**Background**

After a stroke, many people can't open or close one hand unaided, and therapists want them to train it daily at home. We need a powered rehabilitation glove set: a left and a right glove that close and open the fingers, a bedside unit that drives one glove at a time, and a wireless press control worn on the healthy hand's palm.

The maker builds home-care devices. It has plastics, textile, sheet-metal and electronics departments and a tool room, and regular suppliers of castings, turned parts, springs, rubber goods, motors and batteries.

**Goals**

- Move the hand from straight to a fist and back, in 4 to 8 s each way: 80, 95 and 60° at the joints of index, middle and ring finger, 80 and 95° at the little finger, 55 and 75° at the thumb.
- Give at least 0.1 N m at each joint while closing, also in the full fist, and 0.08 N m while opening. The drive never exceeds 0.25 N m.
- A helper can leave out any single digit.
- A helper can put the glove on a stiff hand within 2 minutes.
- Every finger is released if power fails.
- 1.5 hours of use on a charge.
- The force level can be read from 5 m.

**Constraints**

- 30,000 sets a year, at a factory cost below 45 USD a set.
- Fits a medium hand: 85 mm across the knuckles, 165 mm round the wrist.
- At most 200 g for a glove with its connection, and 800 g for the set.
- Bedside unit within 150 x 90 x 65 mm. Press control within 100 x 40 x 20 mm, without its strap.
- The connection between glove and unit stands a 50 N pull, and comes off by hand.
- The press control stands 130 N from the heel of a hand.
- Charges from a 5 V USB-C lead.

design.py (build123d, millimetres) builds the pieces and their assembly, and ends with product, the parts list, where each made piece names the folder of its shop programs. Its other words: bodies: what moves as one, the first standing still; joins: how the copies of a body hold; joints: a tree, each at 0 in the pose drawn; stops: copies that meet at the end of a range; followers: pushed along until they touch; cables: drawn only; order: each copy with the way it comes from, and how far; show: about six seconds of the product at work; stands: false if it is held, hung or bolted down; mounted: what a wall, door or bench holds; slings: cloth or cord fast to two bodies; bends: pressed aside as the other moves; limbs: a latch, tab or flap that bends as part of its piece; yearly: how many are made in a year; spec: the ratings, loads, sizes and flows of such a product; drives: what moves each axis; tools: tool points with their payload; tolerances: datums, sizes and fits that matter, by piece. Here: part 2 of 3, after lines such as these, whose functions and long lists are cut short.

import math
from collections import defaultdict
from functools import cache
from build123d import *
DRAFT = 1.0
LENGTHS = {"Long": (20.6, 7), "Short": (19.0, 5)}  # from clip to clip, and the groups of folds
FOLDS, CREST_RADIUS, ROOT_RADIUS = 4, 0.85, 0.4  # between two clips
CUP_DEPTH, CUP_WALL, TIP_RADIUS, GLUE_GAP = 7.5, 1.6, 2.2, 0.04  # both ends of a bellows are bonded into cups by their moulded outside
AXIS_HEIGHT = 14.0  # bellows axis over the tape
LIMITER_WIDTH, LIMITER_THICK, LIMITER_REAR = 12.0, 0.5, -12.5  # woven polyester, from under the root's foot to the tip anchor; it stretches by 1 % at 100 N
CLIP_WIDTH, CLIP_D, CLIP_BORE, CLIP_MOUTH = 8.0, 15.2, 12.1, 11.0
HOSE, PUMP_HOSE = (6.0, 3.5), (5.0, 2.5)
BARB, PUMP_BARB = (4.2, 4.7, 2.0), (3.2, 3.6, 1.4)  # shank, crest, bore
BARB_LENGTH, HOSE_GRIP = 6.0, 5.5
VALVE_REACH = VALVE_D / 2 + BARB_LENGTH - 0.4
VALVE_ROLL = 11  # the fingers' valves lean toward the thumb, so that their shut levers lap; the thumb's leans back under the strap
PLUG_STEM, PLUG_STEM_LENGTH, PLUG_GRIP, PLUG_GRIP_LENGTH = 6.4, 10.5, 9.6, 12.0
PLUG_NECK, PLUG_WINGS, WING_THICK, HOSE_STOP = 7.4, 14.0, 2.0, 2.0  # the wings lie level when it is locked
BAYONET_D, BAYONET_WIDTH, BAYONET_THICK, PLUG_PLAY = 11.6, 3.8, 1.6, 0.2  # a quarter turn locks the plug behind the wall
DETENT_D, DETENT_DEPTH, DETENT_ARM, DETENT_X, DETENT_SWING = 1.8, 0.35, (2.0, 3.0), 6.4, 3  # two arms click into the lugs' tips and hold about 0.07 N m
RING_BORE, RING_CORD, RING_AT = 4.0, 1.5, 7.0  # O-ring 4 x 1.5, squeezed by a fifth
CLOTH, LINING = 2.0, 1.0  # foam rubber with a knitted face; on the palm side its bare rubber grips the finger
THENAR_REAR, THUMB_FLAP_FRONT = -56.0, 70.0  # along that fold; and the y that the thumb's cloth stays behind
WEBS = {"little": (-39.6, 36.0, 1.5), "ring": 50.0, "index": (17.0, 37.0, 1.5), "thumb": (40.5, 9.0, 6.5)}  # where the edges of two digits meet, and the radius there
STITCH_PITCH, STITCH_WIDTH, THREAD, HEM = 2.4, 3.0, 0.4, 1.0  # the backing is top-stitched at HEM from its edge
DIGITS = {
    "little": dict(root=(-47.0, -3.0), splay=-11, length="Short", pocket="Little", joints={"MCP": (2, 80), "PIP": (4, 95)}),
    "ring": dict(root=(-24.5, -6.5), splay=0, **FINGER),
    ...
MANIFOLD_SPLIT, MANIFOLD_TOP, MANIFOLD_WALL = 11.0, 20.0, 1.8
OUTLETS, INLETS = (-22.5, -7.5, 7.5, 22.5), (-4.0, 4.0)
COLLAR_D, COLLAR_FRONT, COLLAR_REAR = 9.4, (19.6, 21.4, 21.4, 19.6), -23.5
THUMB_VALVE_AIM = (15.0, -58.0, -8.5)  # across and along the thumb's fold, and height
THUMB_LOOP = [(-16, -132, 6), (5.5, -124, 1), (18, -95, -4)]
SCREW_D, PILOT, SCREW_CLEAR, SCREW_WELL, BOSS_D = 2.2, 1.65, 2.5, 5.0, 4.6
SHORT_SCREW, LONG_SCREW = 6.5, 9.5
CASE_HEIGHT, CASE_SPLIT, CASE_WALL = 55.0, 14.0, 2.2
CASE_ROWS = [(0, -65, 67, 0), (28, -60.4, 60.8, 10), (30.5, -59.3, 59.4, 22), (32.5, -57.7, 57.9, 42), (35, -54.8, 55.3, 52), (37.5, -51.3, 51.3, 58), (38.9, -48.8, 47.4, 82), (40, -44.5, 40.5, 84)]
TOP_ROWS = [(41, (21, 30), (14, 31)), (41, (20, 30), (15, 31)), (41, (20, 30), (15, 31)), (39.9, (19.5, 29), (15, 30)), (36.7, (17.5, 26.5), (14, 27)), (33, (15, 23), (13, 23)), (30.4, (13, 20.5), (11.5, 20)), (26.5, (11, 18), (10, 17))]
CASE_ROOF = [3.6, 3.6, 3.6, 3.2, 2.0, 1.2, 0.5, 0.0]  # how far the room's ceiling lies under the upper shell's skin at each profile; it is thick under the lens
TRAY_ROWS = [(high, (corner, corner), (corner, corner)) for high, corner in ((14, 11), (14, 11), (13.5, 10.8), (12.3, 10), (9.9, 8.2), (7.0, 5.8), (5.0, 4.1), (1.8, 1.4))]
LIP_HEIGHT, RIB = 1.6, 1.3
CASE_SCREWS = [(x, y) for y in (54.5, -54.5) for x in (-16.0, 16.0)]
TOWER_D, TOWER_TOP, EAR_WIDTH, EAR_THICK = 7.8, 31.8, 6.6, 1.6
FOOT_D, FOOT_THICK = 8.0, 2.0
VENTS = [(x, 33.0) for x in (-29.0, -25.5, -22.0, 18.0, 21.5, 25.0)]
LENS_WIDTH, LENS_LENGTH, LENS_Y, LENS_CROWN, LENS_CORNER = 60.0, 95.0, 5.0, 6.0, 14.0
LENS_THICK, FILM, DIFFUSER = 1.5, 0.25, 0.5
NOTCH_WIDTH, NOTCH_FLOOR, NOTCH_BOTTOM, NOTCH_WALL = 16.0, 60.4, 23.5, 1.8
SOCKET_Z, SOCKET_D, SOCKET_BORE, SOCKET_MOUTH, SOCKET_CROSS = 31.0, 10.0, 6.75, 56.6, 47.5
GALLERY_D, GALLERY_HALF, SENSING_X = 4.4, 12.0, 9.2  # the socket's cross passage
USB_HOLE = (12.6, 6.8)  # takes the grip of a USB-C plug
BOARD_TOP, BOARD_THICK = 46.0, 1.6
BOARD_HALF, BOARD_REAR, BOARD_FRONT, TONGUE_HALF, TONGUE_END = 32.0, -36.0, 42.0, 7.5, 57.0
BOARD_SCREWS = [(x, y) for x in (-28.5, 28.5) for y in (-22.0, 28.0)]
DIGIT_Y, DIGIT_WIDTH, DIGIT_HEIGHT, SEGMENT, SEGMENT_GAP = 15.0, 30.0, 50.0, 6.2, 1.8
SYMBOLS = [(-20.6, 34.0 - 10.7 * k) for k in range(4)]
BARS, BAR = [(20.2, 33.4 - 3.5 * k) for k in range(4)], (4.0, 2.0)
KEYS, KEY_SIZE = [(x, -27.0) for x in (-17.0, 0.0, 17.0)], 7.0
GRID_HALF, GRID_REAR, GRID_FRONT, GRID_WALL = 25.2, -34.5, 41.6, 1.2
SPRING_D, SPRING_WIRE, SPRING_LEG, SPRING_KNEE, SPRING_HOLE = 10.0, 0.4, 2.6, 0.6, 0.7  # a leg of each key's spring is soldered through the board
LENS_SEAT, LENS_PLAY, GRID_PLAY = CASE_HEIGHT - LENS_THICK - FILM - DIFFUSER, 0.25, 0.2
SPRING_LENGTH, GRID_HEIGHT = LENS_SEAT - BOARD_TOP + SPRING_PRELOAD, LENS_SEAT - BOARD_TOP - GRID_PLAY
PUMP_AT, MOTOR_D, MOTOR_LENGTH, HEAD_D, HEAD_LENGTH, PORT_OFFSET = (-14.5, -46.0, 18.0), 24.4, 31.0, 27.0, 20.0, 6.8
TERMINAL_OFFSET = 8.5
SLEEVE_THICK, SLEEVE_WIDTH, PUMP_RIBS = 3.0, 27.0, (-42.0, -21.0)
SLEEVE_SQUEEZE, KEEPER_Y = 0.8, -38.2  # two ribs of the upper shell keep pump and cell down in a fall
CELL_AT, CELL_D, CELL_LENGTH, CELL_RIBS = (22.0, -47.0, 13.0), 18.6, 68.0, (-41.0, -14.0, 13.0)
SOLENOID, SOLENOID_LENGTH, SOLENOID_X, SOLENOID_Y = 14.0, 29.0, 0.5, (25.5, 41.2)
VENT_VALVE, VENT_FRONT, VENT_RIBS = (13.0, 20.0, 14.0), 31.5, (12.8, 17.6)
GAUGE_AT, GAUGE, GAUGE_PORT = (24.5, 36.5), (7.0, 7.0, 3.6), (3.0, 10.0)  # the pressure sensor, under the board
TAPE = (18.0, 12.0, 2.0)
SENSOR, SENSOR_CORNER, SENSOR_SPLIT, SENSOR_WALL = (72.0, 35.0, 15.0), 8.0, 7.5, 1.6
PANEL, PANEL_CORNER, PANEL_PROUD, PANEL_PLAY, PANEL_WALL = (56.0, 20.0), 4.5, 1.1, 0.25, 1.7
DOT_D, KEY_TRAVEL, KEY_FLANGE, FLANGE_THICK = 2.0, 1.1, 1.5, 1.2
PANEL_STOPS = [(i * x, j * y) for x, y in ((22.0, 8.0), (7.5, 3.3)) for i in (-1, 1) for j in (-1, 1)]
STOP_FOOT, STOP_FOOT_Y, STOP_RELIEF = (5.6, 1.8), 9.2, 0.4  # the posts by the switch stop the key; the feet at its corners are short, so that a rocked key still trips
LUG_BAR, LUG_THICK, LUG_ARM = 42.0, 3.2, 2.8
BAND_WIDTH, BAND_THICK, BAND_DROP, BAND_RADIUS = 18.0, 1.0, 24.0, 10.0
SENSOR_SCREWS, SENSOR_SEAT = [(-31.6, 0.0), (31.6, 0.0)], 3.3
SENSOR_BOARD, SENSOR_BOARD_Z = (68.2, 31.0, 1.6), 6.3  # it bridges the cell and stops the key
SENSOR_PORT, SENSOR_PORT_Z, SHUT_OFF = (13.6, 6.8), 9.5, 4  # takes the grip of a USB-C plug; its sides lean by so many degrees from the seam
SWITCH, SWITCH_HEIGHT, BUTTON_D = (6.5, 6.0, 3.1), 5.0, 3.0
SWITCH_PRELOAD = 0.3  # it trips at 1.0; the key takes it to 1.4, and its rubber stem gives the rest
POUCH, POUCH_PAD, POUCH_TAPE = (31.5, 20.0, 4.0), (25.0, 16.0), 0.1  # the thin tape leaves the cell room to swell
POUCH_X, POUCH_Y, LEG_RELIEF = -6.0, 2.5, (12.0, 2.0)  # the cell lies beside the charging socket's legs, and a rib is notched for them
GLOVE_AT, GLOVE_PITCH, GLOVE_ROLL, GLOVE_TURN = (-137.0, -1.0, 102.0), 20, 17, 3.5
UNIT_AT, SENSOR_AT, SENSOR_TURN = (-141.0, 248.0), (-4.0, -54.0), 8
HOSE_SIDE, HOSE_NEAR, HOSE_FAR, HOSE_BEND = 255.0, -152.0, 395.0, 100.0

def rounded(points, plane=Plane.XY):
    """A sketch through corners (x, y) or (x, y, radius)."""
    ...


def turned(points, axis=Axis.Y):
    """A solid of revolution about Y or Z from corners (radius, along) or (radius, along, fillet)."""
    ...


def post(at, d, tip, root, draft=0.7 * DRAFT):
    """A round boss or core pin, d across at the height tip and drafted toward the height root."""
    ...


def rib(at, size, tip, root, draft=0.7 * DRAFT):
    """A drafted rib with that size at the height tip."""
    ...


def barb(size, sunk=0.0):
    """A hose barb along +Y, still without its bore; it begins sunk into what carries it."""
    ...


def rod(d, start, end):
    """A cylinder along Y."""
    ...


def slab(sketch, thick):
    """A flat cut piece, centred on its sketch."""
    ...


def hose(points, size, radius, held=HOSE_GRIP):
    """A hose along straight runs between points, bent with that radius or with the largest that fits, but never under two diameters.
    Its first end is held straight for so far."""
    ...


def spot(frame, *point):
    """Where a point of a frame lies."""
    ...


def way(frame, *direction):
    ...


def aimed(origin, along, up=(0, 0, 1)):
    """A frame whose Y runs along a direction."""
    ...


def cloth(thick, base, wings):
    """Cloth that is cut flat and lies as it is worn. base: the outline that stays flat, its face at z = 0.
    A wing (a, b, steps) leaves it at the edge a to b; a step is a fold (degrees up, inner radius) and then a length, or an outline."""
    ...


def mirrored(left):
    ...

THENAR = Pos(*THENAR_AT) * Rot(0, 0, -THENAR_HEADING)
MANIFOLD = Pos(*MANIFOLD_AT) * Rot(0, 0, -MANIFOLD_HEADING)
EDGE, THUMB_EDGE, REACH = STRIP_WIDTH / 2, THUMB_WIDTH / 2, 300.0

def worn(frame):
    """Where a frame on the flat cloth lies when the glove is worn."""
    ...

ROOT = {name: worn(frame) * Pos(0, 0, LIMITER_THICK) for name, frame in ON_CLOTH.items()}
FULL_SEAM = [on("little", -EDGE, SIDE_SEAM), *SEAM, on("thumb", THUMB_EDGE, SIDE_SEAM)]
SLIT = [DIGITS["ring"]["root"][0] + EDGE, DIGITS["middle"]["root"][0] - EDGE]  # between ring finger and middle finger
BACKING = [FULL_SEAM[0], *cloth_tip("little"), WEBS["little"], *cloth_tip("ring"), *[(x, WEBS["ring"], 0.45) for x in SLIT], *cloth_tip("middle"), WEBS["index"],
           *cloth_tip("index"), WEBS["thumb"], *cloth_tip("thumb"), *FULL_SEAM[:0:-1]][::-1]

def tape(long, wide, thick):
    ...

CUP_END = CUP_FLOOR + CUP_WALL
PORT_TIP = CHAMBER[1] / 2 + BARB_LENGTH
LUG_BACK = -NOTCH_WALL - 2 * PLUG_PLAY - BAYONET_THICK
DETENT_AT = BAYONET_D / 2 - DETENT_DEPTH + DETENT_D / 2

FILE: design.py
def make_hose_plug():
    """Y points out of the socket from the plug's shoulder; lugs and wings lie along X when it is locked. The hose is solvent-bonded 10 deep into the grip."""
    stem, neck, grip, root, seat = PLUG_STEM / 2, PLUG_NECK / 2, PLUG_GRIP / 2, RING_BORE / 2 + 0.15, HOSE[0] / 2 + 0.02
    with BuildPart() as plug:
        with BuildSketch(Plane.YZ), Locations((LUG_BACK + BAYONET_THICK / 2, 0)):
            Rectangle(BAYONET_THICK, BAYONET_WIDTH)
        extrude(amount=BAYONET_D / 2, both=True, taper=0.6 * DRAFT)
        add(rod(BAYONET_D, LUG_BACK, 0), mode=Mode.INTERSECT)
        with GridLocations(2 * DETENT_AT, 0, 2, 1):
            add(rod(DETENT_D + 0.1, LUG_BACK - 1, 0), mode=Mode.SUBTRACT)
        add(turned([(0, -PLUG_STEM_LENGTH), (stem - 0.5, -PLUG_STEM_LENGTH), (stem, 0.6 - PLUG_STEM_LENGTH), (stem, -RING_AT - 1.0), (root, -RING_AT - 0.97),
                    (root, 0.97 - RING_AT), (stem, 1.0 - RING_AT), (stem, LUG_BACK - 0.5), (neck, LUG_BACK + 0.1), (neck, 0), (grip, 0.05, 0.4),
                    (grip - 0.2, PLUG_GRIP_LENGTH - 0.05, 0.6), (0, PLUG_GRIP_LENGTH)]))
        with BuildSketch(Plane.YZ), Locations((PLUG_GRIP_LENGTH / 2, 0)):
            SlotOverall(PLUG_GRIP_LENGTH - 2, WING_THICK)
        extrude(amount=PLUG_WINGS / 2, both=True, taper=DRAFT)
        add(turned([(0, -PLUG_STEM_LENGTH), (1.35, -PLUG_STEM_LENGTH), (1.2, HOSE_STOP), (seat, HOSE_STOP), (seat + 0.1, PLUG_GRIP_LENGTH - 0.5),
                    (seat + 0.5, PLUG_GRIP_LENGTH + 0.1), (0, PLUG_GRIP_LENGTH + 0.1)]), mode=Mode.SUBTRACT)
    return plug.part


def make_o_ring():
    with BuildPart() as ring:
        Torus((RING_BORE + RING_CORD) / 2, RING_CORD / 2)
    return ring.part


def screw(length):
    head = 2.1
    return turned([(0, -length), (0.2, -length), (SCREW_D / 2, 1.76 - length), (SCREW_D / 2, 0), (head, 0), (head, 1.06), (1.4, 1.83), (0, 1.83)], Axis.Z)


def cross_head(length):
    with BuildPart() as piece:
        add(screw(length))
        with Locations((0, 0, 1.83)):
            for turn in (0, 90):
                Box(2.0, 0.5, 1.8, rotation=(0, 0, turn), mode=Mode.SUBTRACT)
    return piece.part


def make_short_screw():
    return cross_head(SHORT_SCREW)


def make_long_screw():
    return cross_head(LONG_SCREW)


# ---- Air lines of the left glove. Each finger's valve lies between two short hoses that bend once; the thumb's is fed by a long loop.
ROOT_TIP = CUP_END + BARB_LENGTH
BEND_ROOM = {"little": 1.4, "ring": 1.4, "middle": 2.5, "index": 2.4, "thumb": 5.0}  # from the connector's tip to the corner of its hose
VALVE_SHARE = {"little": 0.42, "ring": 0.47, "middle": 0.54, "index": 0.53}  # of the way from there to the manifold


def air_line(name):
    """The valve's frame, and the points of the hoses before and after it."""
    root, room = ROOT[name] * Pos(0, 0, AXIS_HEIGHT), BEND_ROOM[name]
    front = spot(root, 0, -ROOT_TIP - room, 0)
    if name == "thumb":
        port, aim = MANIFOLD * Pos(INLETS[1], 0, MANIFOLD_SPLIT) * Rot(0, 0, 180), (spot(THENAR, *THUMB_VALVE_AIM) - front).normalized()
        centre = front + aim * (VALVE_REACH + room)
        rear = centre + aim * (VALVE_REACH + room)
        between = [spot(port, 0, 40, 0), *map(Vector, THUMB_LOOP), rear]
    else:
        k = list(DIGITS).index(name)
        port = MANIFOLD * Pos(OUTLETS[k], 0, MANIFOLD_SPLIT)
        rear = spot(port, 0, COLLAR_FRONT[k] + 2.5, 0)
        centre, between = front + (rear - front) * VALVE_SHARE[name], [rear]
    valve = aimed(centre, front - rear, way(Rot(0, -VALVE_ROLL if name == "thumb" else VALVE_ROLL, 0), 0, 0, 1))
    seat = VALVE_REACH - HOSE_GRIP + 0.2
    feed = [spot(port, 0, PORT_TIP - HOSE_GRIP + 0.2, 0), *between, spot(valve, 0, -seat, 0)]
    return valve, feed, [spot(valve, 0, seat, 0), front, spot(root, 0, HOSE_GRIP - 0.2 - ROOT_TIP, 0)]


AIR = {name: air_line(name) for name in DIGITS}


def hose_frame(points):
    """At a hose's first end, in the plane of its first bend."""
    first = points[1] - points[0]
    return aimed(points[0], first, first.cross(points[2] - points[1]))


def laid_hose(points, size=HOSE, radius=18.0):
    home = hose_frame(points).inverse()
    return hose([spot(home, *p) for p in points], size, radius)


def make_feed_hose(name):
    return laid_hose(AIR[name][1])


def make_finger_hose(name):
    return laid_hose(AIR[name][2])


def make_right_thumb_loop():
    return mirrored(make_feed_hose("thumb"))


# ======================================================================== pump unit
def side_profile(top, k, side, wall, past):
    """One section of a shell, square to X, standing on the seam; with wall, of the room in it."""
    (x, y0, y1, steep), (high, *corners) = CASE_ROWS[k], (TOP_ROWS if top else TRAY_ROWS)[k]
    slope, inset = math.tan(math.radians(1.5 * DRAFT)), wall * math.cos(math.radians(steep))
    roof = wall * CASE_ROOF[k] / CASE_WALL if top else inset
    lean = math.tan(math.radians(DRAFT * k / (len(CASE_ROWS) - 1)))
    with BuildSketch(Plane((side * (x - wall * math.sin(math.radians(steep))), 0, 0), (0, 1, 0), (1, 0, side * lean))) as section:
        with BuildLine():
            ends = []
            for y, way_in, (a, b) in zip((y0 + inset, y1 - inset), (1, -1), corners):
                foot, start, corner = (Vector(y + way_in * slope * h, h) for h in (-past, high - b, high - roof))
                end = corner + Vector(way_in * (a - inset), 0)
                Line(foot, start)
                Bezier(start, start + (corner - start) * 0.55, end + (corner - end) * 0.55, end)
                ends.append((foot, end))
            for first, second in zip(*ends):
                Line(first, second)
        make_face()
    return section.sketch


@cache
def case_hull(top, wall=0.0, past=0.0):
    """A shell's outside, or with wall the room in it: a crowned middle that rolls over a bevel into each flank."""
    with BuildPart() as hull:
        loft([side_profile(top, k, side, wall, past) for k, side in ((1, -1), (0, 1), (1, 1))])
        for side in (-1, 1):
            loft([side_profile(top, k, side, wall, past) for k in range(1, len(CASE_ROWS))])
        if not top:
            mirror(about=Plane.XY, mode=Mode.REPLACE)
    return Pos(0, 0, CASE_SPLIT) * hull.part


def seam_lip(inset, height):
    """What lies so far inside the upper shell's skin, from the seam up to that height."""
    with BuildPart() as lip:
        add(case_hull(True, inset))
        split(bisect_by=Plane.XY.offset(CASE_SPLIT + height), keep=Keep.BOTTOM)
    return lip.part


def lens_outline(more=0.0, z=0.0):
    half, end = LENS_WIDTH / 2 + more, LENS_LENGTH / 2 + more
    with BuildSketch(Plane.XY.offset(z)) as lens:
        with BuildLine():
            for s in (-1, 1):
                ThreePointArc((-half, LENS_Y + s * (end - LENS_CROWN)), (0, LENS_Y + s * end), (half, LENS_Y + s * (end - LENS_CROWN)))
                Line((s * half, LENS_Y + LENS_CROWN - end), (s * half, LENS_Y + end - LENS_CROWN))
        make_face()
        fillet(lens.vertices(), LENS_CORNER + more)
    return lens.sketch


def grid_outline(more, z):
    return rounded([(x * (GRID_HALF + more), y, 2 + more) for x, y in ((-1, GRID_REAR - more), (1, GRID_REAR - more), (1, GRID_FRONT + more), (-1, GRID_FRONT + more))], Plane.XY.offset(z))


USB_Z = BOARD_TOP - BOARD_THICK - 1.6


def port_notch(more=0.0):
    """The recess in the top end that holds the air and charging ports; with more, the wall behind it."""
    half, lean = NOTCH_WIDTH / 2 + more, math.tan(math.radians(DRAFT))
    with BuildPart() as notch:
        for z in (NOTCH_BOTTOM - more, CASE_HEIGHT + 1):
            back = (z - SOCKET_Z) * lean
            with BuildSketch(Plane.XY.offset(z)):
                add(rounded([(-half - back, NOTCH_FLOOR - more - back, 1.5 + more), (half + back, NOTCH_FLOOR - more - back, 1.5 + more), (half + back + 2, 70), (-half - back - 2, 70)]))
        loft()
    return notch.part


def port_holes():
    """The keyhole passes the O-ring without touching it."""
    r = PLUG_NECK / 2 + PLUG_PLAY
    with BuildPart() as holes:
        with BuildSketch(Plane.XZ.offset(-56)):
            with Locations((0, SOCKET_Z)):
                Rectangle(BAYONET_WIDTH + 0.6, BAYONET_D + 0.6)
            with Locations((0, USB_Z)):
                RectangleRounded(*USB_HOLE, 2.5)
        extrude(amount=-20)
        with Locations((0, 0, SOCKET_Z)):
            add(turned([(0, 56), (r, 56), (r, NOTCH_FLOOR - 0.6), (r + 0.5, NOTCH_FLOOR - 0.1), (r + 0.5, 76), (0, 76)]))
    return holes.part


def seam_rebate():
    """The room for the lower shell's lip."""
    return seam_lip(CASE_WALL / 2 - 0.05, LIP_HEIGHT + 0.2)


def make_upper_shell():
    with BuildPart() as inside:
        add(port_notch(NOTCH_WALL))
        for at in CASE_SCREWS:
            add(post(at, BOSS_D, TOWER_TOP, CASE_HEIGHT))
            if at[1] > 0:  # holds the air socket's ear down
                add(rib(at, (TOWER_D, 1.0), TOWER_TOP, CASE_HEIGHT))
        add(rib((PUMP_AT[0], KEEPER_Y), (14, 1.1), PUMP_AT[2] + MOTOR_D / 2 + SLEEVE_THICK - SLEEVE_SQUEEZE, CASE_HEIGHT))
        add(rib((CELL_AT[0], KEEPER_Y), (8, 1.1), CELL_AT[2] + CELL_D / 2 + 0.4, CASE_HEIGHT))
        for at in BOARD_SCREWS:
            add(post(at, BOSS_D, BOARD_TOP, CASE_HEIGHT))
        add(case_hull(True, CASE_WALL / 2, 1.0), mode=Mode.INTERSECT)
    with BuildPart() as shell:
        add(case_hull(True))
        add(case_hull(True, CASE_WALL, 3.0), mode=Mode.SUBTRACT)
        add(inside.part)
        add([seam_rebate(), port_notch(), port_holes()], mode=Mode.SUBTRACT)
        extrude(lens_outline(LENS_PLAY, LENS_SEAT), 3, dir=(0, 0, 1), mode=Mode.SUBTRACT)
        extrude(grid_outline(GRID_PLAY, LENS_SEAT + 1), 4, dir=(0, 0, -1), mode=Mode.SUBTRACT)
        for at in CASE_SCREWS:
            add(post(at, PILOT - 0.1, TOWER_TOP + (14 if at[1] > 0 else 10), TOWER_TOP), mode=Mode.SUBTRACT)
        for at in BOARD_SCREWS:
            add(post(at, PILOT, LENS_SEAT - 1.1, BOARD_TOP), mode=Mode.SUBTRACT)
    return shell.part


def tower_top(at):
    """The towers at the port end carry the air socket's ears."""
    return TOWER_TOP - EAR_THICK * (at[1] > 0)


def make_lower_shell():
    with BuildPart() as inside:
        for (x, _, z), d, places in ((PUMP_AT, MOTOR_D + 2 * (SLEEVE_THICK - SLEEVE_SQUEEZE), PUMP_RIBS), (CELL_AT, CELL_D + 0.4, CELL_RIBS)):
            for y in places:  # cradles
                add(rib((x, y), (d + 4, RIB), z - 1, 0))
                with Locations((x, y, z)):
                    add(rod(d, -3, 3), mode=Mode.SUBTRACT)
        for y in (CELL_AT[1] - 1.0, CELL_AT[1] + CELL_LENGTH + 1.0):
            add(rib((CELL_AT[0] + 3, y), (7, RIB), 9, 0))
        for y in (sum(SOLENOID_Y) / 2, SOLENOID_Y[1] + SOLENOID / 2 + 0.85):
            add(rib((SOLENOID_X, y), (14, RIB), 10, 0))
        for y in VENT_RIBS:  # the vent valve's cradles
            seat = SOCKET_Z - VENT_VALVE[2] / 2 - GLUE_GAP
            add(rib((0, y), (VENT_VALVE[0] + 0.5 + 2 * RIB, RIB - 0.1), seat + 4, 0))
            add(rib((0, y), (VENT_VALVE[0] + 0.2, 3), seat, seat + 5), mode=Mode.SUBTRACT)
        for at in CASE_SCREWS:
            add(post(at, TOWER_D, tower_top(at), 0))
        add(case_hull(False, CASE_WALL / 2, 25.0), mode=Mode.INTERSECT)
    with BuildPart() as shell:
        add(case_hull(False))
        add(seam_lip(CASE_WALL / 2 + 0.15, LIP_HEIGHT))
        add(case_hull(False, CASE_WALL, 3.0), mode=Mode.SUBTRACT)
        add(inside.part)
        floor = shell.edges().filter_by_position(Axis.Z, CASE_WALL - 0.05, CASE_WALL + 0.05)
        fillet(floor.filter_by(lambda edge: edge.length < 20 and abs(edge.center().X) < VENT_VALVE[0] and min(abs(edge.center().Y - y) for y in VENT_RIBS) < RIB), 0.9)
        for at in CASE_SCREWS:
            if at[1] > 0:
                add(post(at, BOSS_D - 0.2, TOWER_TOP, tower_top(at) - 1))  # locates the ear, and takes the screw's clamp
            add(post(at, SCREW_WELL, tower_top(at) - 2, -1), mode=Mode.SUBTRACT)
            add(post(at, SCREW_CLEAR, TOWER_TOP, 20, 0), mode=Mode.SUBTRACT)
        with BuildSketch(Plane.XY.offset(-1)), Locations(*VENTS):
            SlotOverall(9, 1.6, rotation=90)
        extrude(amount=CASE_WALL + 1.5, mode=Mode.SUBTRACT)
    return shell.part


def make_lens():
    return slab(lens_outline(), LENS_THICK)


def make_diffuser():
    return slab(lens_outline(), DIFFUSER)


def segments(gap):
    """The digit's seven bars, a to g, with that gap at their mitres."""
    x, y, s, g = DIGIT_WIDTH / 2, DIGIT_HEIGHT / 2, SEGMENT, gap / math.sqrt(2)
    top = [(-x + s + g, y - s), (x - s - g, y - s), (x - 2 - g, y - 2), (x - 4 - g, y), (-x + 4 + g, y), (-x + 2 + g, y - 2)]
    side = [(x - s, s / 2 + g), (x - s / 2, g), (x, s / 2 + g - 1), (x, y - 4 - g), (x - 2, y - 2 - g), (x - s, y - s - g)]
    waist = [(-x + s + g, -s / 2), (x - s - g, -s / 2), (x - s / 2 - g, 0), (x - s - g, s / 2), (-x + s + g, s / 2), (-x + s / 2 + g, 0)]
    place = lambda bar, i, j: [(i * u, DIGIT_Y + j * v) for u, v in bar][::i * j]
    return [place(top, 1, 1), place(side, 1, 1), place(side, 1, -1), place(top, 1, -1), place(side, -1, -1), place(side, -1, 1), place(waist, 1, 1)]


def mask_outline():
    """Black film under the lens, open where the display and the keys light up."""
    with BuildSketch() as windows:
        for bar in segments(SEGMENT_GAP):
            add(rounded(bar))
        with Locations(*BARS):
            Rectangle(*BAR)
        with Locations(SYMBOLS[0]):  # automatic
            RectangleRounded(6.4, 2.6, 0.6)
        with Locations(SYMBOLS[1]), GridLocations(3.8, 0, 2, 1):  # mirror
            RectangleRounded(2.6, 3.4, 1.0)
        with Locations(SYMBOLS[2]):  # hand exercise
            RectangleRounded(4, 5, 1.6)
        with Locations(SYMBOLS[3]):  # gentle
            SlotOverall(5.6, 2.6, rotation=40)
        with Locations(KEYS[0]):  # mode
            RectangleRounded(KEY_SIZE - 0.6, KEY_SIZE - 0.6, 1.4)
            RectangleRounded(KEY_SIZE - 2.4, KEY_SIZE - 2.4, 0.6, mode=Mode.SUBTRACT)
            Rectangle(1.0, KEY_SIZE, mode=Mode.SUBTRACT)
        with Locations(KEYS[1]):  # power
            Circle(KEY_SIZE / 2)
            Circle(KEY_SIZE / 2 - 0.9, mode=Mode.SUBTRACT)
            with Locations((0, KEY_SIZE / 3)):
                Rectangle(3, 4, mode=Mode.SUBTRACT)
                Rectangle(0.9, 4)
        with Locations(KEYS[2]):  # plus
            Rectangle(KEY_SIZE, 1.0)
            Rectangle(1.0, KEY_SIZE)
    with BuildSketch() as mask:
        add(lens_outline())
        add(windows.sketch, mode=Mode.SUBTRACT)
    return mask.sketch


def make_light_mask():
    return slab(mask_outline(), FILM)


def grid_cells():
    box = lambda x0, x1, y0, y1: [(x0, y0), (x1, y0), (x1, y1), (x0, y1)]
    w, side, digit = GRID_WALL, GRID_HALF - GRID_WALL - 0.1, DIGIT_WIDTH / 2 + GRID_WALL
    low, high, inner = DIGIT_Y - DIGIT_HEIGHT / 2, DIGIT_Y + DIGIT_HEIGHT / 2, DIGIT_WIDTH / 2 - SEGMENT - w
    cells = segments(w)
    cells += [box(-inner, inner, low + SEGMENT + w, DIGIT_Y - SEGMENT / 2 - w), box(-inner, inner, DIGIT_Y + SEGMENT / 2 + w, high - SEGMENT - w)]
    cuts = [high + w / 2, *[(a[1] + b[1]) / 2 for a, b in zip(SYMBOLS, SYMBOLS[1:])], low - w / 2]
    cells += [box(-side, -digit, b + w / 2, a - w / 2) for a, b in zip(cuts, cuts[1:])]
    cuts = [high + w / 2, *[(a[1] + b[1]) / 2 for a, b in zip(BARS, BARS[1:])], BARS[-1][1] - 3, low - w / 2]
    cells += [box(digit, side, b + w / 2 - 0.1, a - w / 2 + 0.1) for a, b in zip(cuts, cuts[1:])]
    key_top, step = KEYS[0][1] + SPRING_D / 2 + 1, KEYS[1][0] - KEYS[0][0]
    cells += [box(max(x - (step - w) / 2, -side), min(x + (step - w) / 2, side), GRID_REAR + w + 0.1, key_top) for x, _ in KEYS]
    return cells + [box(-side, side, key_top + w, low - w)]


def make_light_grid():
    """Keeps each lamp's light in its own window."""
    with BuildPart() as grid:
        extrude(grid_outline(0, 0), GRID_HEIGHT, dir=(0, 0, 1), taper=0.6 * DRAFT)
        for cell in grid_cells():
            extrude(rounded(cell, Plane.XY.offset(GRID_HEIGHT)), GRID_HEIGHT, dir=(0, 0, -1), taper=0.6 * DRAFT, mode=Mode.SUBTRACT)
    return grid.part


COIL_RADIUS = (SPRING_D - SPRING_WIRE) / 2
SPRING_FOOT = (COIL_RADIUS, -SPRING_KNEE, -SPRING_LEG)
SPRING_PADS = [(x - 0.34 * SPRING_D, y + 0.34 * SPRING_D) for x, y in KEYS]
SPRING_TURN = 135 + math.degrees(SPRING_KNEE / COIL_RADIUS)  # brings the leg over its pad


def make_touch_spring():
    with BuildPart() as spring:
        with BuildLine() as leg:
            knee = (COIL_RADIUS, -SPRING_KNEE, SPRING_WIRE / 2 - SPRING_KNEE)
            Line(SPRING_FOOT, knee)
            TangentArc(knee, (COIL_RADIUS, 0, SPRING_WIRE / 2), tangent=(0, 0, 1))
        with BuildSketch(Plane(SPRING_FOOT)):
            Circle(SPRING_WIRE / 2)
        sweep(path=leg.wire())
        with BuildSketch():
            Circle(SPRING_D / 2 + 0.02)
            Circle(SPRING_D / 2 - SPRING_WIRE - 0.02, mode=Mode.SUBTRACT)
        extrude(amount=SPRING_LENGTH)
    return spring.part


BOARD_OUTLINE = [(-BOARD_HALF, BOARD_REAR, 4), (BOARD_HALF, BOARD_REAR, 4), (BOARD_HALF, BOARD_FRONT, 4), (TONGUE_HALF, BOARD_FRONT, 2),
                 (TONGUE_HALF, TONGUE_END, 1), (-TONGUE_HALF, TONGUE_END, 1), (-TONGUE_HALF, BOARD_FRONT, 2), (-BOARD_HALF, BOARD_FRONT, 4)]
BOARD_HOLE = 2.4


def bare_board(outline, holes, thick):
    with BuildPart() as board:
        extrude(rounded(outline), thick, dir=(0, 0, 1))
        with Locations(*holes):
            Hole(BOARD_HOLE / 2)
    return board.part


def make_main_board():
    with BuildPart() as board:
        add(bare_board(BOARD_OUTLINE, BOARD_SCREWS, BOARD_THICK))
        with Locations(*SPRING_PADS):
            Hole(SPRING_HOLE / 2)
    return board.part


def make_header(ways, series):
    """Top entry; the slot keys its plug."""
    long, depth, height = (ways - 1) * series["pitch"] + series["ends"], series["depth"], series["height"]
    with BuildPart() as socket:
        Box(long, depth, height, align=(Align.CENTER, Align.CENTER, Align.MIN))
        with Locations((0, 0, height)):
            Box((ways - 1) * series["pitch"] + 2.9, depth - 1.4, 9, mode=Mode.SUBTRACT)
            with Locations((0, depth / 2 - 0.5)):
                Box(1.2, 2, 9, mode=Mode.SUBTRACT)
    return socket.part


def make_lead_plug(ways, series):
    long, depth, height = (ways - 1) * series["pitch"] + 2.94, series["depth"], series["height"]
    with BuildPart() as plug:
        with Locations((0, 0, height - 4.5)):
            Box(long, depth - 1.36, 4.6, align=(Align.CENTER, Align.CENTER, Align.MIN))
            with Locations((0, depth / 2 - 0.5)):
                Box(1.0, 0.8, 4.6, align=(Align.CENTER, Align.CENTER, Align.MIN))
        with Locations((0, 0, height)):
            Box(long + 1, depth - 0.6, series["mated"] - height, align=(Align.CENTER, Align.CENTER, Align.MIN))
    return plug.part


SOCKET_BACK, SENSING_Y = SOCKET_CROSS - 3.2, SOCKET_CROSS - GALLERY_D / 2


def make_air_socket():
    """Takes the hose plug, and joins it to the three solenoid valves and the pressure sensor. Two ribs stop the bayonet and two arms
    click into it; the ears lie captive on the case screws' towers. The axis is at z = 0."""
    r, (x, y), front = SOCKET_D / 2, CASE_SCREWS[1], NOTCH_FLOOR - NOTCH_WALL - PLUG_PLAY
    inner, outer, half = DETENT_X + DETENT_ARM[0] + 1.0, x + EAR_WIDTH / 2, EAR_WIDTH / 2
    ear = [(inner, SOCKET_CROSS), (GALLERY_HALF - 0.2, SOCKET_CROSS), (GALLERY_HALF - 0.2, y - half, 0.8), (outer, y - half, half - 0.3), (outer, y + half, half - 0.3), (inner, y + half, 1.0)]
    with BuildPart() as socket:
        for side in (-1, 1):
            extrude(rounded([(side * u, *rest) for u, *rest in ear][::side]), EAR_THICK / 2, both=True)
        with Locations((-x, y), (x, y)):
            Hole(BOSS_D / 2 + 0.05)
        add(Rot(0, 90, 0) * turned([(0, SOCKET_BACK - 0.2), (r, SOCKET_BACK, 1), (r, SOCKET_MOUTH), (0, SOCKET_MOUTH)]))
        with BuildSketch(Plane.XZ.offset(-SOCKET_MOUTH)):  # the stops
            Circle(r - 0.05)
            Circle(PLUG_NECK / 2 + 0.3, mode=Mode.SUBTRACT)
            with Locations(*[(s * (BAYONET_WIDTH / 2 + 0.1 + r / 2),) * 2 for s in (-1, 1)]):
                Rectangle(r, r, mode=Mode.INTERSECT)
        extrude(amount=SOCKET_MOUTH - front)
        with Locations((0, (SOCKET_CROSS + front) / 2)), GridLocations(2 * DETENT_X + DETENT_ARM[0], 0, 2, 1):
            Box(DETENT_ARM[0], front - SOCKET_CROSS, DETENT_ARM[1])
        with GridLocations(2 * DETENT_AT, 0, 2, 1):
            add(rod(DETENT_D, SOCKET_MOUTH + 0.6, front))
        with Locations((0, SOCKET_CROSS)), Locations(Rot(0, 0, 90), Rot(0, 0, -90)):
            add(turned([(0, 0), (GALLERY_D / 2, 0), (GALLERY_D / 2, GALLERY_HALF - 0.05), (0, GALLERY_HALF)]))
            with Locations((0, GALLERY_HALF)):
                add(barb(PUMP_BARB, 0.5))
        with Locations((0, SOCKET_BACK), (SENSING_X, SENSING_Y)), Locations(Rot(0, 0, 180)):
            add(barb(PUMP_BARB, 1.2))
            add(rod(PUMP_BARB[2], -GALLERY_D / 2, BARB_LENGTH), mode=Mode.SUBTRACT)
        with Locations((0, SOCKET_CROSS)), Locations(Rot(0, 90, 0), Rot(0, -90, 0)):
            add(post((0, 0), PUMP_BARB[2], 0, GALLERY_HALF + BARB_LENGTH, 0.6 * DRAFT), mode=Mode.SUBTRACT)
        add(Rot(0, 90, 0) * turned([(0, SOCKET_BACK + 1.6), (SOCKET_BORE / 2 - 0.12, SOCKET_BACK + 1.6), (SOCKET_BORE / 2 + 0.04, SOCKET_MOUTH - 0.6),
                                    (SOCKET_BORE / 2 + 0.55, SOCKET_MOUTH + 0.1), (0, SOCKET_MOUTH + 0.1)]), mode=Mode.SUBTRACT)
    return socket.part

def make_air_pump():
    """Motor, crank cup, diaphragm carrier, valve plate and port cap along Y; the inlet is the upper port."""
    can, head, face = MOTOR_D / 2, HEAD_D / 2, MOTOR_LENGTH + HEAD_LENGTH
    seams = [MOTOR_LENGTH + 9, MOTOR_LENGTH + 14, MOTOR_LENGTH + 17]
    with BuildPart() as pump:
        add(turned([(0, -1.5), (3.2, -1.5), (3.2, 0), (can, 0, 0.8), (can, MOTOR_LENGTH), (head, MOTOR_LENGTH, 0.8),
                    *[p for y in seams for p in ((head, y - 0.3), (head - 0.4, y), (head, y + 0.3))], (head, face, 0.6), (0, face)]))
        with Locations((0, face, PORT_OFFSET), (0, face, -PORT_OFFSET)):
            add(barb(PUMP_BARB, 0.5))
            add(rod(PUMP_BARB[2], -4, BARB_LENGTH), mode=Mode.SUBTRACT)
        with Locations(*[(10.5 * math.cos(math.radians(a)), face, 10.5 * math.sin(math.radians(a))) for a in (0, 130, 230)]):
            add(rod(3.2, 0, 0.9))  # head screws
        with Locations((0, -1, TERMINAL_OFFSET), (0, -1, -TERMINAL_OFFSET)):
            Box(2, 2.4, 0.5)  # terminals
    return pump.part


SLEEVE_WRAP = 176
PUMP_SLEEVE = (SLEEVE_THICK, [(-0.25, 0), (0.25, 0), (0.25, SLEEVE_WIDTH), (-0.25, SLEEVE_WIDTH)],
               [((0.25, 0), (0.25, SLEEVE_WIDTH), [(SLEEVE_WRAP - 8, MOTOR_D / 2 - 0.2, 1.0)]), ((-0.25, SLEEVE_WIDTH), (-0.25, 0), [(SLEEVE_WRAP - 8, MOTOR_D / 2 - 0.2, 1.0)])])


def make_pump_sleeve():
    return cloth(*PUMP_SLEEVE)


SOLENOID_HEAD = 4.0  # from the common port to the head's face


def make_solenoid_valve():
    """Along Y: the head with the common port on top and the closed port in front, the coil in its frame, and the open port behind."""
    back = SOLENOID_HEAD - SOLENOID_LENGTH
    with BuildPart() as valve:
        with Locations((0, -0.5)):
            Box(SOLENOID, 2 * SOLENOID_HEAD + 1, SOLENOID)
        fillet(valve.edges().filter_by(Axis.Y), 2)
        with Locations((0, (back - 5) / 2)):
            Box(SOLENOID, -back - 5, SOLENOID)
            Box(SOLENOID, -back - 7.4, SOLENOID - 2, mode=Mode.SUBTRACT)
        add(rod(SOLENOID - 2.4, back + 0.5, -5))
        with Locations(Pos(0, SOLENOID_HEAD), Location((0, back, 0), (0, 0, 180)), Location((0, 0, SOLENOID / 2), (90, 0, 0))):
            add(barb(PUMP_BARB, 0.5))
        add(rod(PUMP_BARB[2], 0, SOLENOID_HEAD + BARB_LENGTH), mode=Mode.SUBTRACT)
        add(rod(PUMP_BARB[2], back - BARB_LENGTH, back + 4), mode=Mode.SUBTRACT)
        with Locations(Rot(90, 0, 0)):
            add(rod(PUMP_BARB[2], -1, SOLENOID / 2 + BARB_LENGTH), mode=Mode.SUBTRACT)
    return valve.part


def make_vent_valve():
    """Along Y: the port in front, the coil in its frame, and the exhaust behind. It is open until its coil shuts it."""
    wide, long, high = VENT_VALVE
    with BuildPart() as valve:
        with Locations((0, -long / 2)):
            Box(wide, long, high)
            Box(wide, long - 2.4, high - 2, mode=Mode.SUBTRACT)
        add(rod(high - 2.4, 0.5 - long, -0.5))
        add(barb(PUMP_BARB, 0.5))
        add(rod(PUMP_BARB[2], -4, BARB_LENGTH), mode=Mode.SUBTRACT)
        add(rod(PUMP_BARB[2], -long, 4 - long), mode=Mode.SUBTRACT)
    return valve.part


def make_pressure_sensor():
    with BuildPart() as sensor:
        Box(*GAUGE, align=(Align.CENTER, Align.CENTER, Align.MIN))
        with GridLocations(GAUGE[0] + 1.4, 2.54, 2, 3):  # legs
            Box(2.2, 0.5, 0.3, align=(Align.CENTER, Align.CENTER, Align.MIN))
        add(turned([(0.5, GAUGE[2]), (GAUGE_PORT[0] / 2, GAUGE[2]), (GAUGE_PORT[0] / 2, GAUGE_PORT[1], 0.4), (0.5, GAUGE_PORT[1])], Axis.Z))
    return sensor.part


def make_silencer():
    return turned([(PUMP_BARB[0] / 2 - 0.1, 0), (4.5, 0), (4.5, 9, 1), (0, 9), (0, 6), (PUMP_BARB[0] / 2 - 0.1, 6)])


def make_battery():
    return turned([(0, 0), (CELL_D / 2, 0, 0.8), (CELL_D / 2, CELL_LENGTH, 0.8), (0, CELL_LENGTH)])


def make_foam_tape():
    return tape(*TAPE)


def make_foot():
    return turned([(0, 0), (FOOT_D / 2, 0), (3.35, -FOOT_THICK), (0, -FOOT_THICK)], Axis.Z)


# With both changeover valves off, the pump empties the glove into the room; with both on, it fills it.
# The vent valve is held shut only while a stroke runs: without power it lets pressure out and air in.
PUMP_FACE, SOLENOID_Z = PUMP_AT[1] + MOTOR_LENGTH + HEAD_LENGTH, PUMP_AT[2] - PORT_OFFSET
PRESSURE_VALVE = aimed((PUMP_AT[0], SOLENOID_Y[0], SOLENOID_Z), (-1, 0, 0), (0, -1, 0))
VACUUM_VALVE = aimed((PUMP_AT[0], SOLENOID_Y[1], SOLENOID_Z), (-1, 0, 0))
SEAT = BARB_LENGTH - HOSE_GRIP + 0.2
UNIT_BEND, PRESSURE_RISER, VACUUM_RISER, INLET_ARCH = 10.0, -34.9, 28.5, 45.0
GAUGE_FOOT, SENSING_LOOP = 23.0, (7.0, 32.5, 27.0)  # the sensing hose has a loop, so that the upper shell lifts 75 with it on
UNIT_HOSES = {
    "Outlet hose": [(PUMP_AT[0], PUMP_FACE + SEAT, SOLENOID_Z), spot(PRESSURE_VALVE, 0, 0, SOLENOID / 2 + SEAT)],
    "Inlet hose": [(PUMP_AT[0], PUMP_FACE + SEAT, PUMP_AT[2] + PORT_OFFSET), (PUMP_AT[0], PUMP_FACE + 9.7, PUMP_AT[2] + PORT_OFFSET),
                   (PUMP_AT[0], SOLENOID_Y[1], INLET_ARCH), spot(VACUUM_VALVE, 0, 0, SOLENOID / 2 + SEAT)],
    "Pressure hose": [spot(PRESSURE_VALVE, 0, SOLENOID_HEAD + SEAT, 0), (PRESSURE_RISER, SOLENOID_Y[0], SOLENOID_Z), (PRESSURE_RISER, SOCKET_CROSS, SOCKET_Z),
                      (-GALLERY_HALF - SEAT, SOCKET_CROSS, SOCKET_Z)],
    "Vacuum hose": [spot(VACUUM_VALVE, 0, SOLENOID_HEAD - SOLENOID_LENGTH - SEAT, 0), (VACUUM_RISER, SOLENOID_Y[1], SOLENOID_Z), (VACUUM_RISER, SOCKET_CROSS, SOCKET_Z),
                    (GALLERY_HALF + SEAT, SOCKET_CROSS, SOCKET_Z)],
    "Vent hose": [(0, SOCKET_BACK - SEAT, SOCKET_Z), (0, VENT_FRONT + SEAT, SOCKET_Z)],
    "Sensing hose": [(SENSING_X, SENSING_Y - SEAT, SOCKET_Z), (SENSING_X, SENSING_LOOP[0], SOCKET_Z), (SENSING_LOOP[1], SENSING_LOOP[0] - 2, SENSING_LOOP[2]),
                     (*GAUGE_AT, GAUGE_FOOT), (*GAUGE_AT, BOARD_TOP - BOARD_THICK - GAUGE[2] - 0.4)],
}


def make_unit_hose(name):
    return hose(UNIT_HOSES[name], PUMP_HOSE, UNIT_BEND)


# ======================================================================== palm sensor
def sensor_hull(top, wall=0.0, past=0.0):
    """One half of the sensor's case; with wall, the room in it."""
    long, wide, high = SENSOR
    depth = (high - SENSOR_SPLIT if top else SENSOR_SPLIT) - wall
    up = 1 if top else -1
    with BuildPart() as hull:
        with BuildSketch(Plane.XY.offset(SENSOR_SPLIT - up * past)) as plan:
            RectangleRounded(long - 2 * wall, wide - 2 * wall, SENSOR_CORNER - wall)
        extrude(plan.sketch, up * (depth + past), taper=2 * DRAFT)
        fillet(hull.faces().sort_by(Axis.Z)[-1 if top else 0].edges(), (3.2 if top else 2.4) - wall)
    return hull.part


def sensor_lip(inset, height):
    with BuildPart() as lip:
        with BuildSketch(Plane.XY.offset(SENSOR_SPLIT)):
            RectangleRounded(SENSOR[0] - 2 * inset, SENSOR[1] - 2 * inset, SENSOR_CORNER - inset)
        extrude(amount=height, taper=2 * DRAFT)
    return lip.part


SENSOR_DECK = SENSOR_BOARD_Z + SENSOR_BOARD[2]
RIM_UNDER = SENSOR[2] - SENSOR_WALL


def sensor_notch(top):
    """One half's share of the charging port."""
    up = 1 if top else -1
    end = SENSOR_PORT_Z + up * SENSOR_PORT[1] / 2
    return rib((0, -SENSOR[1] / 2), (SENSOR_PORT[0] - 2 * abs(end - SENSOR_SPLIT) * math.tan(math.radians(SHUT_OFF)), 5.6), end, SENSOR_SPLIT - up, SHUT_OFF)


def make_sensor_top():
    with BuildPart() as top:
        add(sensor_hull(True))
        add(sensor_hull(True, SENSOR_WALL, 1.0), mode=Mode.SUBTRACT)
        for x, y in SENSOR_SCREWS:
            add(post((x, y), BOSS_D - 0.2, SENSOR_DECK, RIM_UNDER + 0.2))
            add(rib((x + math.copysign(2, x), y), (2.2, 1.2), SENSOR_DECK + 0.4, RIM_UNDER + 0.1))
            add(post((x, y), PILOT, RIM_UNDER, SENSOR_DECK), mode=Mode.SUBTRACT)
        add(sensor_lip(SENSOR_WALL / 2 - 0.05, 0.8) - sensor_lip(SENSOR_WALL + 0.3, 0.8), mode=Mode.SUBTRACT)
        with BuildSketch(Plane.XY.offset(RIM_UNDER - 0.5)):
            RectangleRounded(PANEL[0] + 2 * PANEL_PLAY, PANEL[1] + 2 * PANEL_PLAY, PANEL_CORNER + PANEL_PLAY)
        extrude(amount=3, mode=Mode.SUBTRACT)
        add(sensor_notch(True), mode=Mode.SUBTRACT)
    return top.part


def make_sensor_bottom():
    with BuildPart() as bottom:
        with BuildSketch(Plane.XY.offset(SENSOR_SPLIT)):  # strap lugs
            RectangleRounded(2 * LUG_BAR + LUG_THICK, BAND_WIDTH + 1.5 + 2 * LUG_ARM, 3)
            RectangleRounded(2 * LUG_BAR - LUG_THICK, BAND_WIDTH + 1.5, 0.6, mode=Mode.SUBTRACT)
        extrude(amount=-LUG_THICK, taper=2 * DRAFT)
        add([sensor_hull(False), sensor_lip(SENSOR_WALL / 2 + 0.1, 0.6)])
        add(sensor_hull(False, SENSOR_WALL, 1.0), mode=Mode.SUBTRACT)
        add(sensor_notch(False), mode=Mode.SUBTRACT)
        for at in SENSOR_SCREWS:
            add(post(at, TOWER_D - 1.0, SENSOR_BOARD_Z, SENSOR_WALL - 0.2))
            add(post(at, SCREW_WELL - 0.4, SENSOR_SEAT, -1), mode=Mode.SUBTRACT)
            add(post(at, SCREW_CLEAR, SENSOR_BOARD_Z, 0, 0), mode=Mode.SUBTRACT)
        flanks = [(0, POUCH_Y + y * (POUCH[1] / 2 + 1.0)) for y in (-1, 1)]
        for at in flanks:  # carry the board under the key, and flank the cell
            add(rib(at, (2 * PANEL_STOPS[0][0] + 8, RIB - 0.3), SENSOR_BOARD_Z, SENSOR_WALL - 0.2))
        add(rib(flanks[0], (LEG_RELIEF[0], 2 * RIB), SENSOR_BOARD_Z - LEG_RELIEF[1], SENSOR_SPLIT, 2 * DRAFT), mode=Mode.SUBTRACT)
        for x, y in PANEL_STOPS[:4]:  # and under its corners
            add(rib((x + math.copysign(1.4, x), math.copysign(STOP_FOOT_Y, y)), (RIB - 0.3, 4.0), SENSOR_BOARD_Z, SENSOR_WALL - 0.2))
    return bottom.part


BUTTON_TOP = SENSOR_DECK + SWITCH_HEIGHT - SWITCH_PRELOAD
PANEL_UNDER = SENSOR[2] + PANEL_PROUD - PANEL_WALL


def make_sensor_key():
    """Captive under the rim by its flange; posts stop it on the board, flush with the case, when the switch has clicked."""
    with BuildPart() as key:
        with BuildSketch(Plane.XY.offset(RIM_UNDER)) as face:
            RectangleRounded(*PANEL, PANEL_CORNER)
        extrude(face.sketch, SENSOR_WALL + PANEL_PROUD, taper=DRAFT)
        fillet(key.faces().sort_by(Axis.Z)[-1].edges(), 0.6)
        with BuildSketch(Plane.XY.offset(RIM_UNDER)):
            RectangleRounded(PANEL[0] + 2.0, PANEL[1] + 2 * KEY_FLANGE, PANEL_CORNER + 1)
        extrude(amount=-FLANGE_THICK, taper=DRAFT)
        with BuildSketch(Plane.XY.offset(RIM_UNDER - FLANGE_THICK)):
            RectangleRounded(PANEL[0] - 2 * PANEL_WALL, PANEL[1] - 2 * PANEL_WALL, PANEL_CORNER - PANEL_WALL)
        extrude(amount=PANEL_UNDER - RIM_UNDER + FLANGE_THICK, taper=DRAFT, mode=Mode.SUBTRACT)
        add(rib((0, -PANEL[1] / 2), (10.4, 5), RIM_UNDER, RIM_UNDER - 2), mode=Mode.SUBTRACT)  # clears the charging socket
        for at in PANEL_STOPS[4:]:
            add(rib(at, (1.1, 2.6), SENSOR_DECK + KEY_TRAVEL, PANEL_UNDER + 0.2))
        for x, y in PANEL_STOPS[:4]:
            add(rib((x, y), (1.1, 2.6), SENSOR_DECK + KEY_TRAVEL + STOP_RELIEF, PANEL_UNDER + 0.2))
            add(rib((x, math.copysign(STOP_FOOT_Y, y)), STOP_FOOT, SENSOR_DECK + KEY_TRAVEL + STOP_RELIEF, RIM_UNDER - FLANGE_THICK + 0.2))
        with Locations((0, 0, PANEL_UNDER)):
            Cylinder(DOT_D / 2, 4, mode=Mode.SUBTRACT)
    return key.part


def make_light_pipe():
    """The dot in the key: it shows the lamp, and its foot presses the switch."""
    high = PANEL_UNDER - BUTTON_TOP
    return turned([(0, 0), (BUTTON_D / 2, 0), (BUTTON_D / 2 + 0.05, high), (DOT_D / 2 - 0.08, high), (DOT_D / 2 - 0.1, high + PANEL_WALL - 0.2),
                   (DOT_D / 2 - 0.25, high + PANEL_WALL), (0, high + PANEL_WALL)], Axis.Z)


SENSOR_BOARD_OUTLINE = [(x * SENSOR_BOARD[0] / 2, y * SENSOR_BOARD[1] / 2, 6.2) for x, y in ((-1, -1), (1, -1), (1, 1), (-1, 1))]


def make_sensor_board():
    return bare_board(SENSOR_BOARD_OUTLINE, SENSOR_SCREWS, SENSOR_BOARD[2])


def make_switch_body():
    side = SWITCH[0] / 2
    leg = [(side - 1.2, 0), (side + 0.3, 0), (side + 0.3, 1.3), (side - 1.2, 1.3)]
    with BuildPart() as body:
        Box(*SWITCH, align=(Align.CENTER, Align.CENTER, Align.MIN))
        with Locations((0, 0, SWITCH[2])):
            Cylinder(BUTTON_D / 2 + 0.1, 4.2, mode=Mode.SUBTRACT)
        for y in (-2.0, 2.0):
            for s in (-1, 1):
                extrude(rounded([(s * x, z) for x, z in leg], Plane.XZ.offset(y)), 0.35, both=True)
    return body.part


def make_switch_button():
    top = SWITCH_HEIGHT - SWITCH_PRELOAD
    return turned([(0, SWITCH[2] - 0.8), (BUTTON_D / 2, SWITCH[2] - 0.8), (BUTTON_D / 2, top, 0.15), (0, top)], Axis.Z)


def make_pouch_cell():
    with BuildPart() as cell:
        Box(*POUCH, align=(Align.CENTER, Align.CENTER, Align.MIN))
        fillet(cell.edges().filter_by(Axis.X), 0.3 * POUCH[2])
    return cell.part


def make_pouch_tape():
    return tape(*POUCH_PAD, POUCH_TAPE)


def band_cut():
    """Round the back of the hand, over each lug's bar, back through its slot, and sewn to itself."""
    eye, jog, turn = LUG_THICK / 2 + 0.5, 2.0, 45
    x = LUG_BAR + eye - BAND_RADIUS
    rise = BAND_DROP + SENSOR_SPLIT - LUG_THICK / 2 - BAND_RADIUS
    cross = (2 * eye - 0.1 - (2 * jog + BAND_THICK) * (1 - math.cos(math.radians(turn)))) / math.sin(math.radians(turn))
    steps = [(90, BAND_RADIUS, rise), (180, eye, 2.0), (turn, jog, cross), (-turn, jog, 7.0)]
    y = BAND_WIDTH / 2
    return BAND_THICK, [(-x, -y), (x, -y), (x, y), (-x, y)], [((x, -y), (x, y), steps), ((-x, y), (-x, -y), steps)]


SENSOR_BAND = band_cut()


def make_sensor_band():
    return cloth(*SENSOR_BAND)


# ======================================================================== where everything goes
GLOVE = Pos(*GLOVE_AT) * Rot(GLOVE_PITCH, 0, 0) * Rot(0, -GLOVE_ROLL, 0) * Rot(0, 0, -GLOVE_TURN)
UNIT = Pos(*UNIT_AT, FOOT_THICK)
PALM = Pos(*SENSOR_AT, BAND_DROP + BAND_THICK) * Rot(0, 0, SENSOR_TURN)
HOSE_PLUGS = {"left": UNIT * Pos(0, NOTCH_FLOOR + PLUG_PLAY, SOCKET_Z), "right": Pos(-UNIT_AT[0], UNIT_AT[1] + NOTCH_FLOOR, PLUG_GRIP / 2)}


def make_main_hose(hand):
    port, side, z = GLOVE * MANIFOLD * Pos(INLETS[0], 0, MANIFOLD_SPLIT) * Rot(0, 0, 180), -1 if hand == "left" else 1, HOSE[0] / 2
    start = PORT_TIP - HOSE_GRIP + 0.2
    near = [spot(port, 0, start, 0), spot(port, 0, 32, 0), spot(port, 32, 62, -3)]
    end = spot(HOSE_PLUGS[hand], 0, HOSE_STOP + 0.1, 0)
    points = [(-side * p.X, p.Y, p.Z) for p in near] + [(side * (HOSE_SIDE - 30), HOSE_NEAR, 25), (side * (HOSE_SIDE + 30), HOSE_NEAR + 60, z), (side * HOSE_SIDE, HOSE_FAR, z), (end.X, HOSE_FAR, end.Z), end]
    return hose(points, HOSE, HOSE_BEND, -COLLAR_REAR - start)


places, bodies = defaultdict(list), defaultdict(list, frame=[])
joins, joints, stops, followers, slings, limbs, drives, tools, bends, order, threads = ([] for _ in range(11))
# A bellows' 128 mm2 push with 11.5 N at the rated +90 kPa and 12.8 at the +100 where the vent valve blows off, and pull with 7.7 at -60.
# The tape under it takes that thrust from the root's foot to the tip anchor and doesn't stretch, so the actuator can only bend, and nothing
# pushes the pocket off a stiff finger: on a straight finger it gives 0.16 N m. In a fist the folds have opened by 2.4 mm (the little finger's
# by 2.7), and their spring takes 3.0 N (3.7); a joint is rated by what is left then, on the lever from the bellows' axis to the tape.
# A fist also lengthens the finger's back by about 40: the finger slides in its loop and 20 deeper into its pocket, which is so much too long for
# it when straight, and the hand panel gives the rest with the skin. So both strokes draw the pocket on.
# The pump's 4 L/min could close a glove in 2 s; the controller ramps the measured pressure over 6 s, however many valves are open.
# The joints of a digit share one bellows and one pressure: the wearer's fist ends their ranges
THRUST_RATED, THRUST_PEAK, FOLD_SPRING, FINGER_SPEED, FINGER_LOAD = 11.5, 12.8, 0.5, 16, 0.1  # N, N, N by the square of a fold's opening, degrees a second, kg


def torque(name, thrust):
    """N m at each joint of a digit that is fully curled."""
    digit, lever = DIGITS[name], AXIS_HEIGHT + LIMITER_THICK / 2
    curl = math.radians(sum(bend for _, bend in digit["joints"].values()))
    opening = lever * curl / (FOLDS * (LENGTHS[digit["length"]][1] - 1))
    return round((thrust - FOLD_SPRING * opening ** 2) * lever / 1000, 3)


def put(piece, frame, body="frame"):
    """Places one more copy of a piece, and gives its name."""
    places[piece].append(frame)
    name = f"{piece}-{len(places[piece])}"
    bodies[body].append(name)
    return name


def step(copies, frame, direction, travel=40):
    return {"put": [copies] if isinstance(copies, str) else list(copies), "from": tuple(way(frame, *direction)), "travel": travel}


UP, DOWN, AHEAD, BACK = (0, 0, 1), (0, 0, -1), (0, 1, 0), (0, -1, 0)


def knuckle(name):
    """Along a digit, the middle of the folds over its first joint."""
    return (DIGITS[name]["joints"]["MCP"][0] - 0.5) * LENGTHS[DIGITS[name]["length"]][0]


def flap_box(name):
    """The room of the backing's flap over a digit, from its knuckle on."""
    root, parts = spot(ROOT[name], 0, knuckle(name), 0), [-REACH, WEBS["little"][0], sum(SLIT) / 2, WEBS["index"][0], REACH]
    if name == "thumb":
        return (root.X - CLIP_WIDTH / 2, -REACH, -REACH), (REACH, THUMB_FLAP_FRONT, 1)
    k = list(DIGITS).index(name)
    return (parts[k], root.Y, -CLOTH - 0.5), (parts[k + 1], REACH, 1)


def thread(run):
    """A seam through (body, frame); it runs along the Y of each frame."""
    return {"d": THREAD, "finish": "#b5561a fabric", "through": [[body, tuple(frame.position), tuple(way(frame, *AHEAD))] for body, frame in run]}


def top_stitch(hand, place):
    """Round the backing's free edge, from one end of the seam to the other."""
    hem = rounded(BACKING).wire().offset_2d(-HEM, Kind.INTERSECTION)
    edges = hem.order_edges()
    seam = Wire.make_polygon([Vector(p) for p in FULL_SEAM], close=False)
    free = [seam.distance_to(edge @ 0.5) > 2 * HEM for edge in edges]
    first = next(k for k in range(len(edges)) if free[k] and not free[k - 1])
    edges, run = (edges[first:] + edges[:first])[:sum(free)], []
    for edge, t in [*[(edge, t) for edge in edges for t in ((0, 0.5) if edge.length > 6 else (0,))], (edges[-1], 1)]:
        frame = worn(aimed(edge @ t, edge % t)) * Pos(0, 0, THREAD / 2)
        within = [name for name in DIGITS if all(a < v < b for a, b, v in zip(*flap_box(name), frame.position))]
        run.append((f"{hand} {within[0]} proximal" if within else "frame", place(frame)))
    return thread(run)
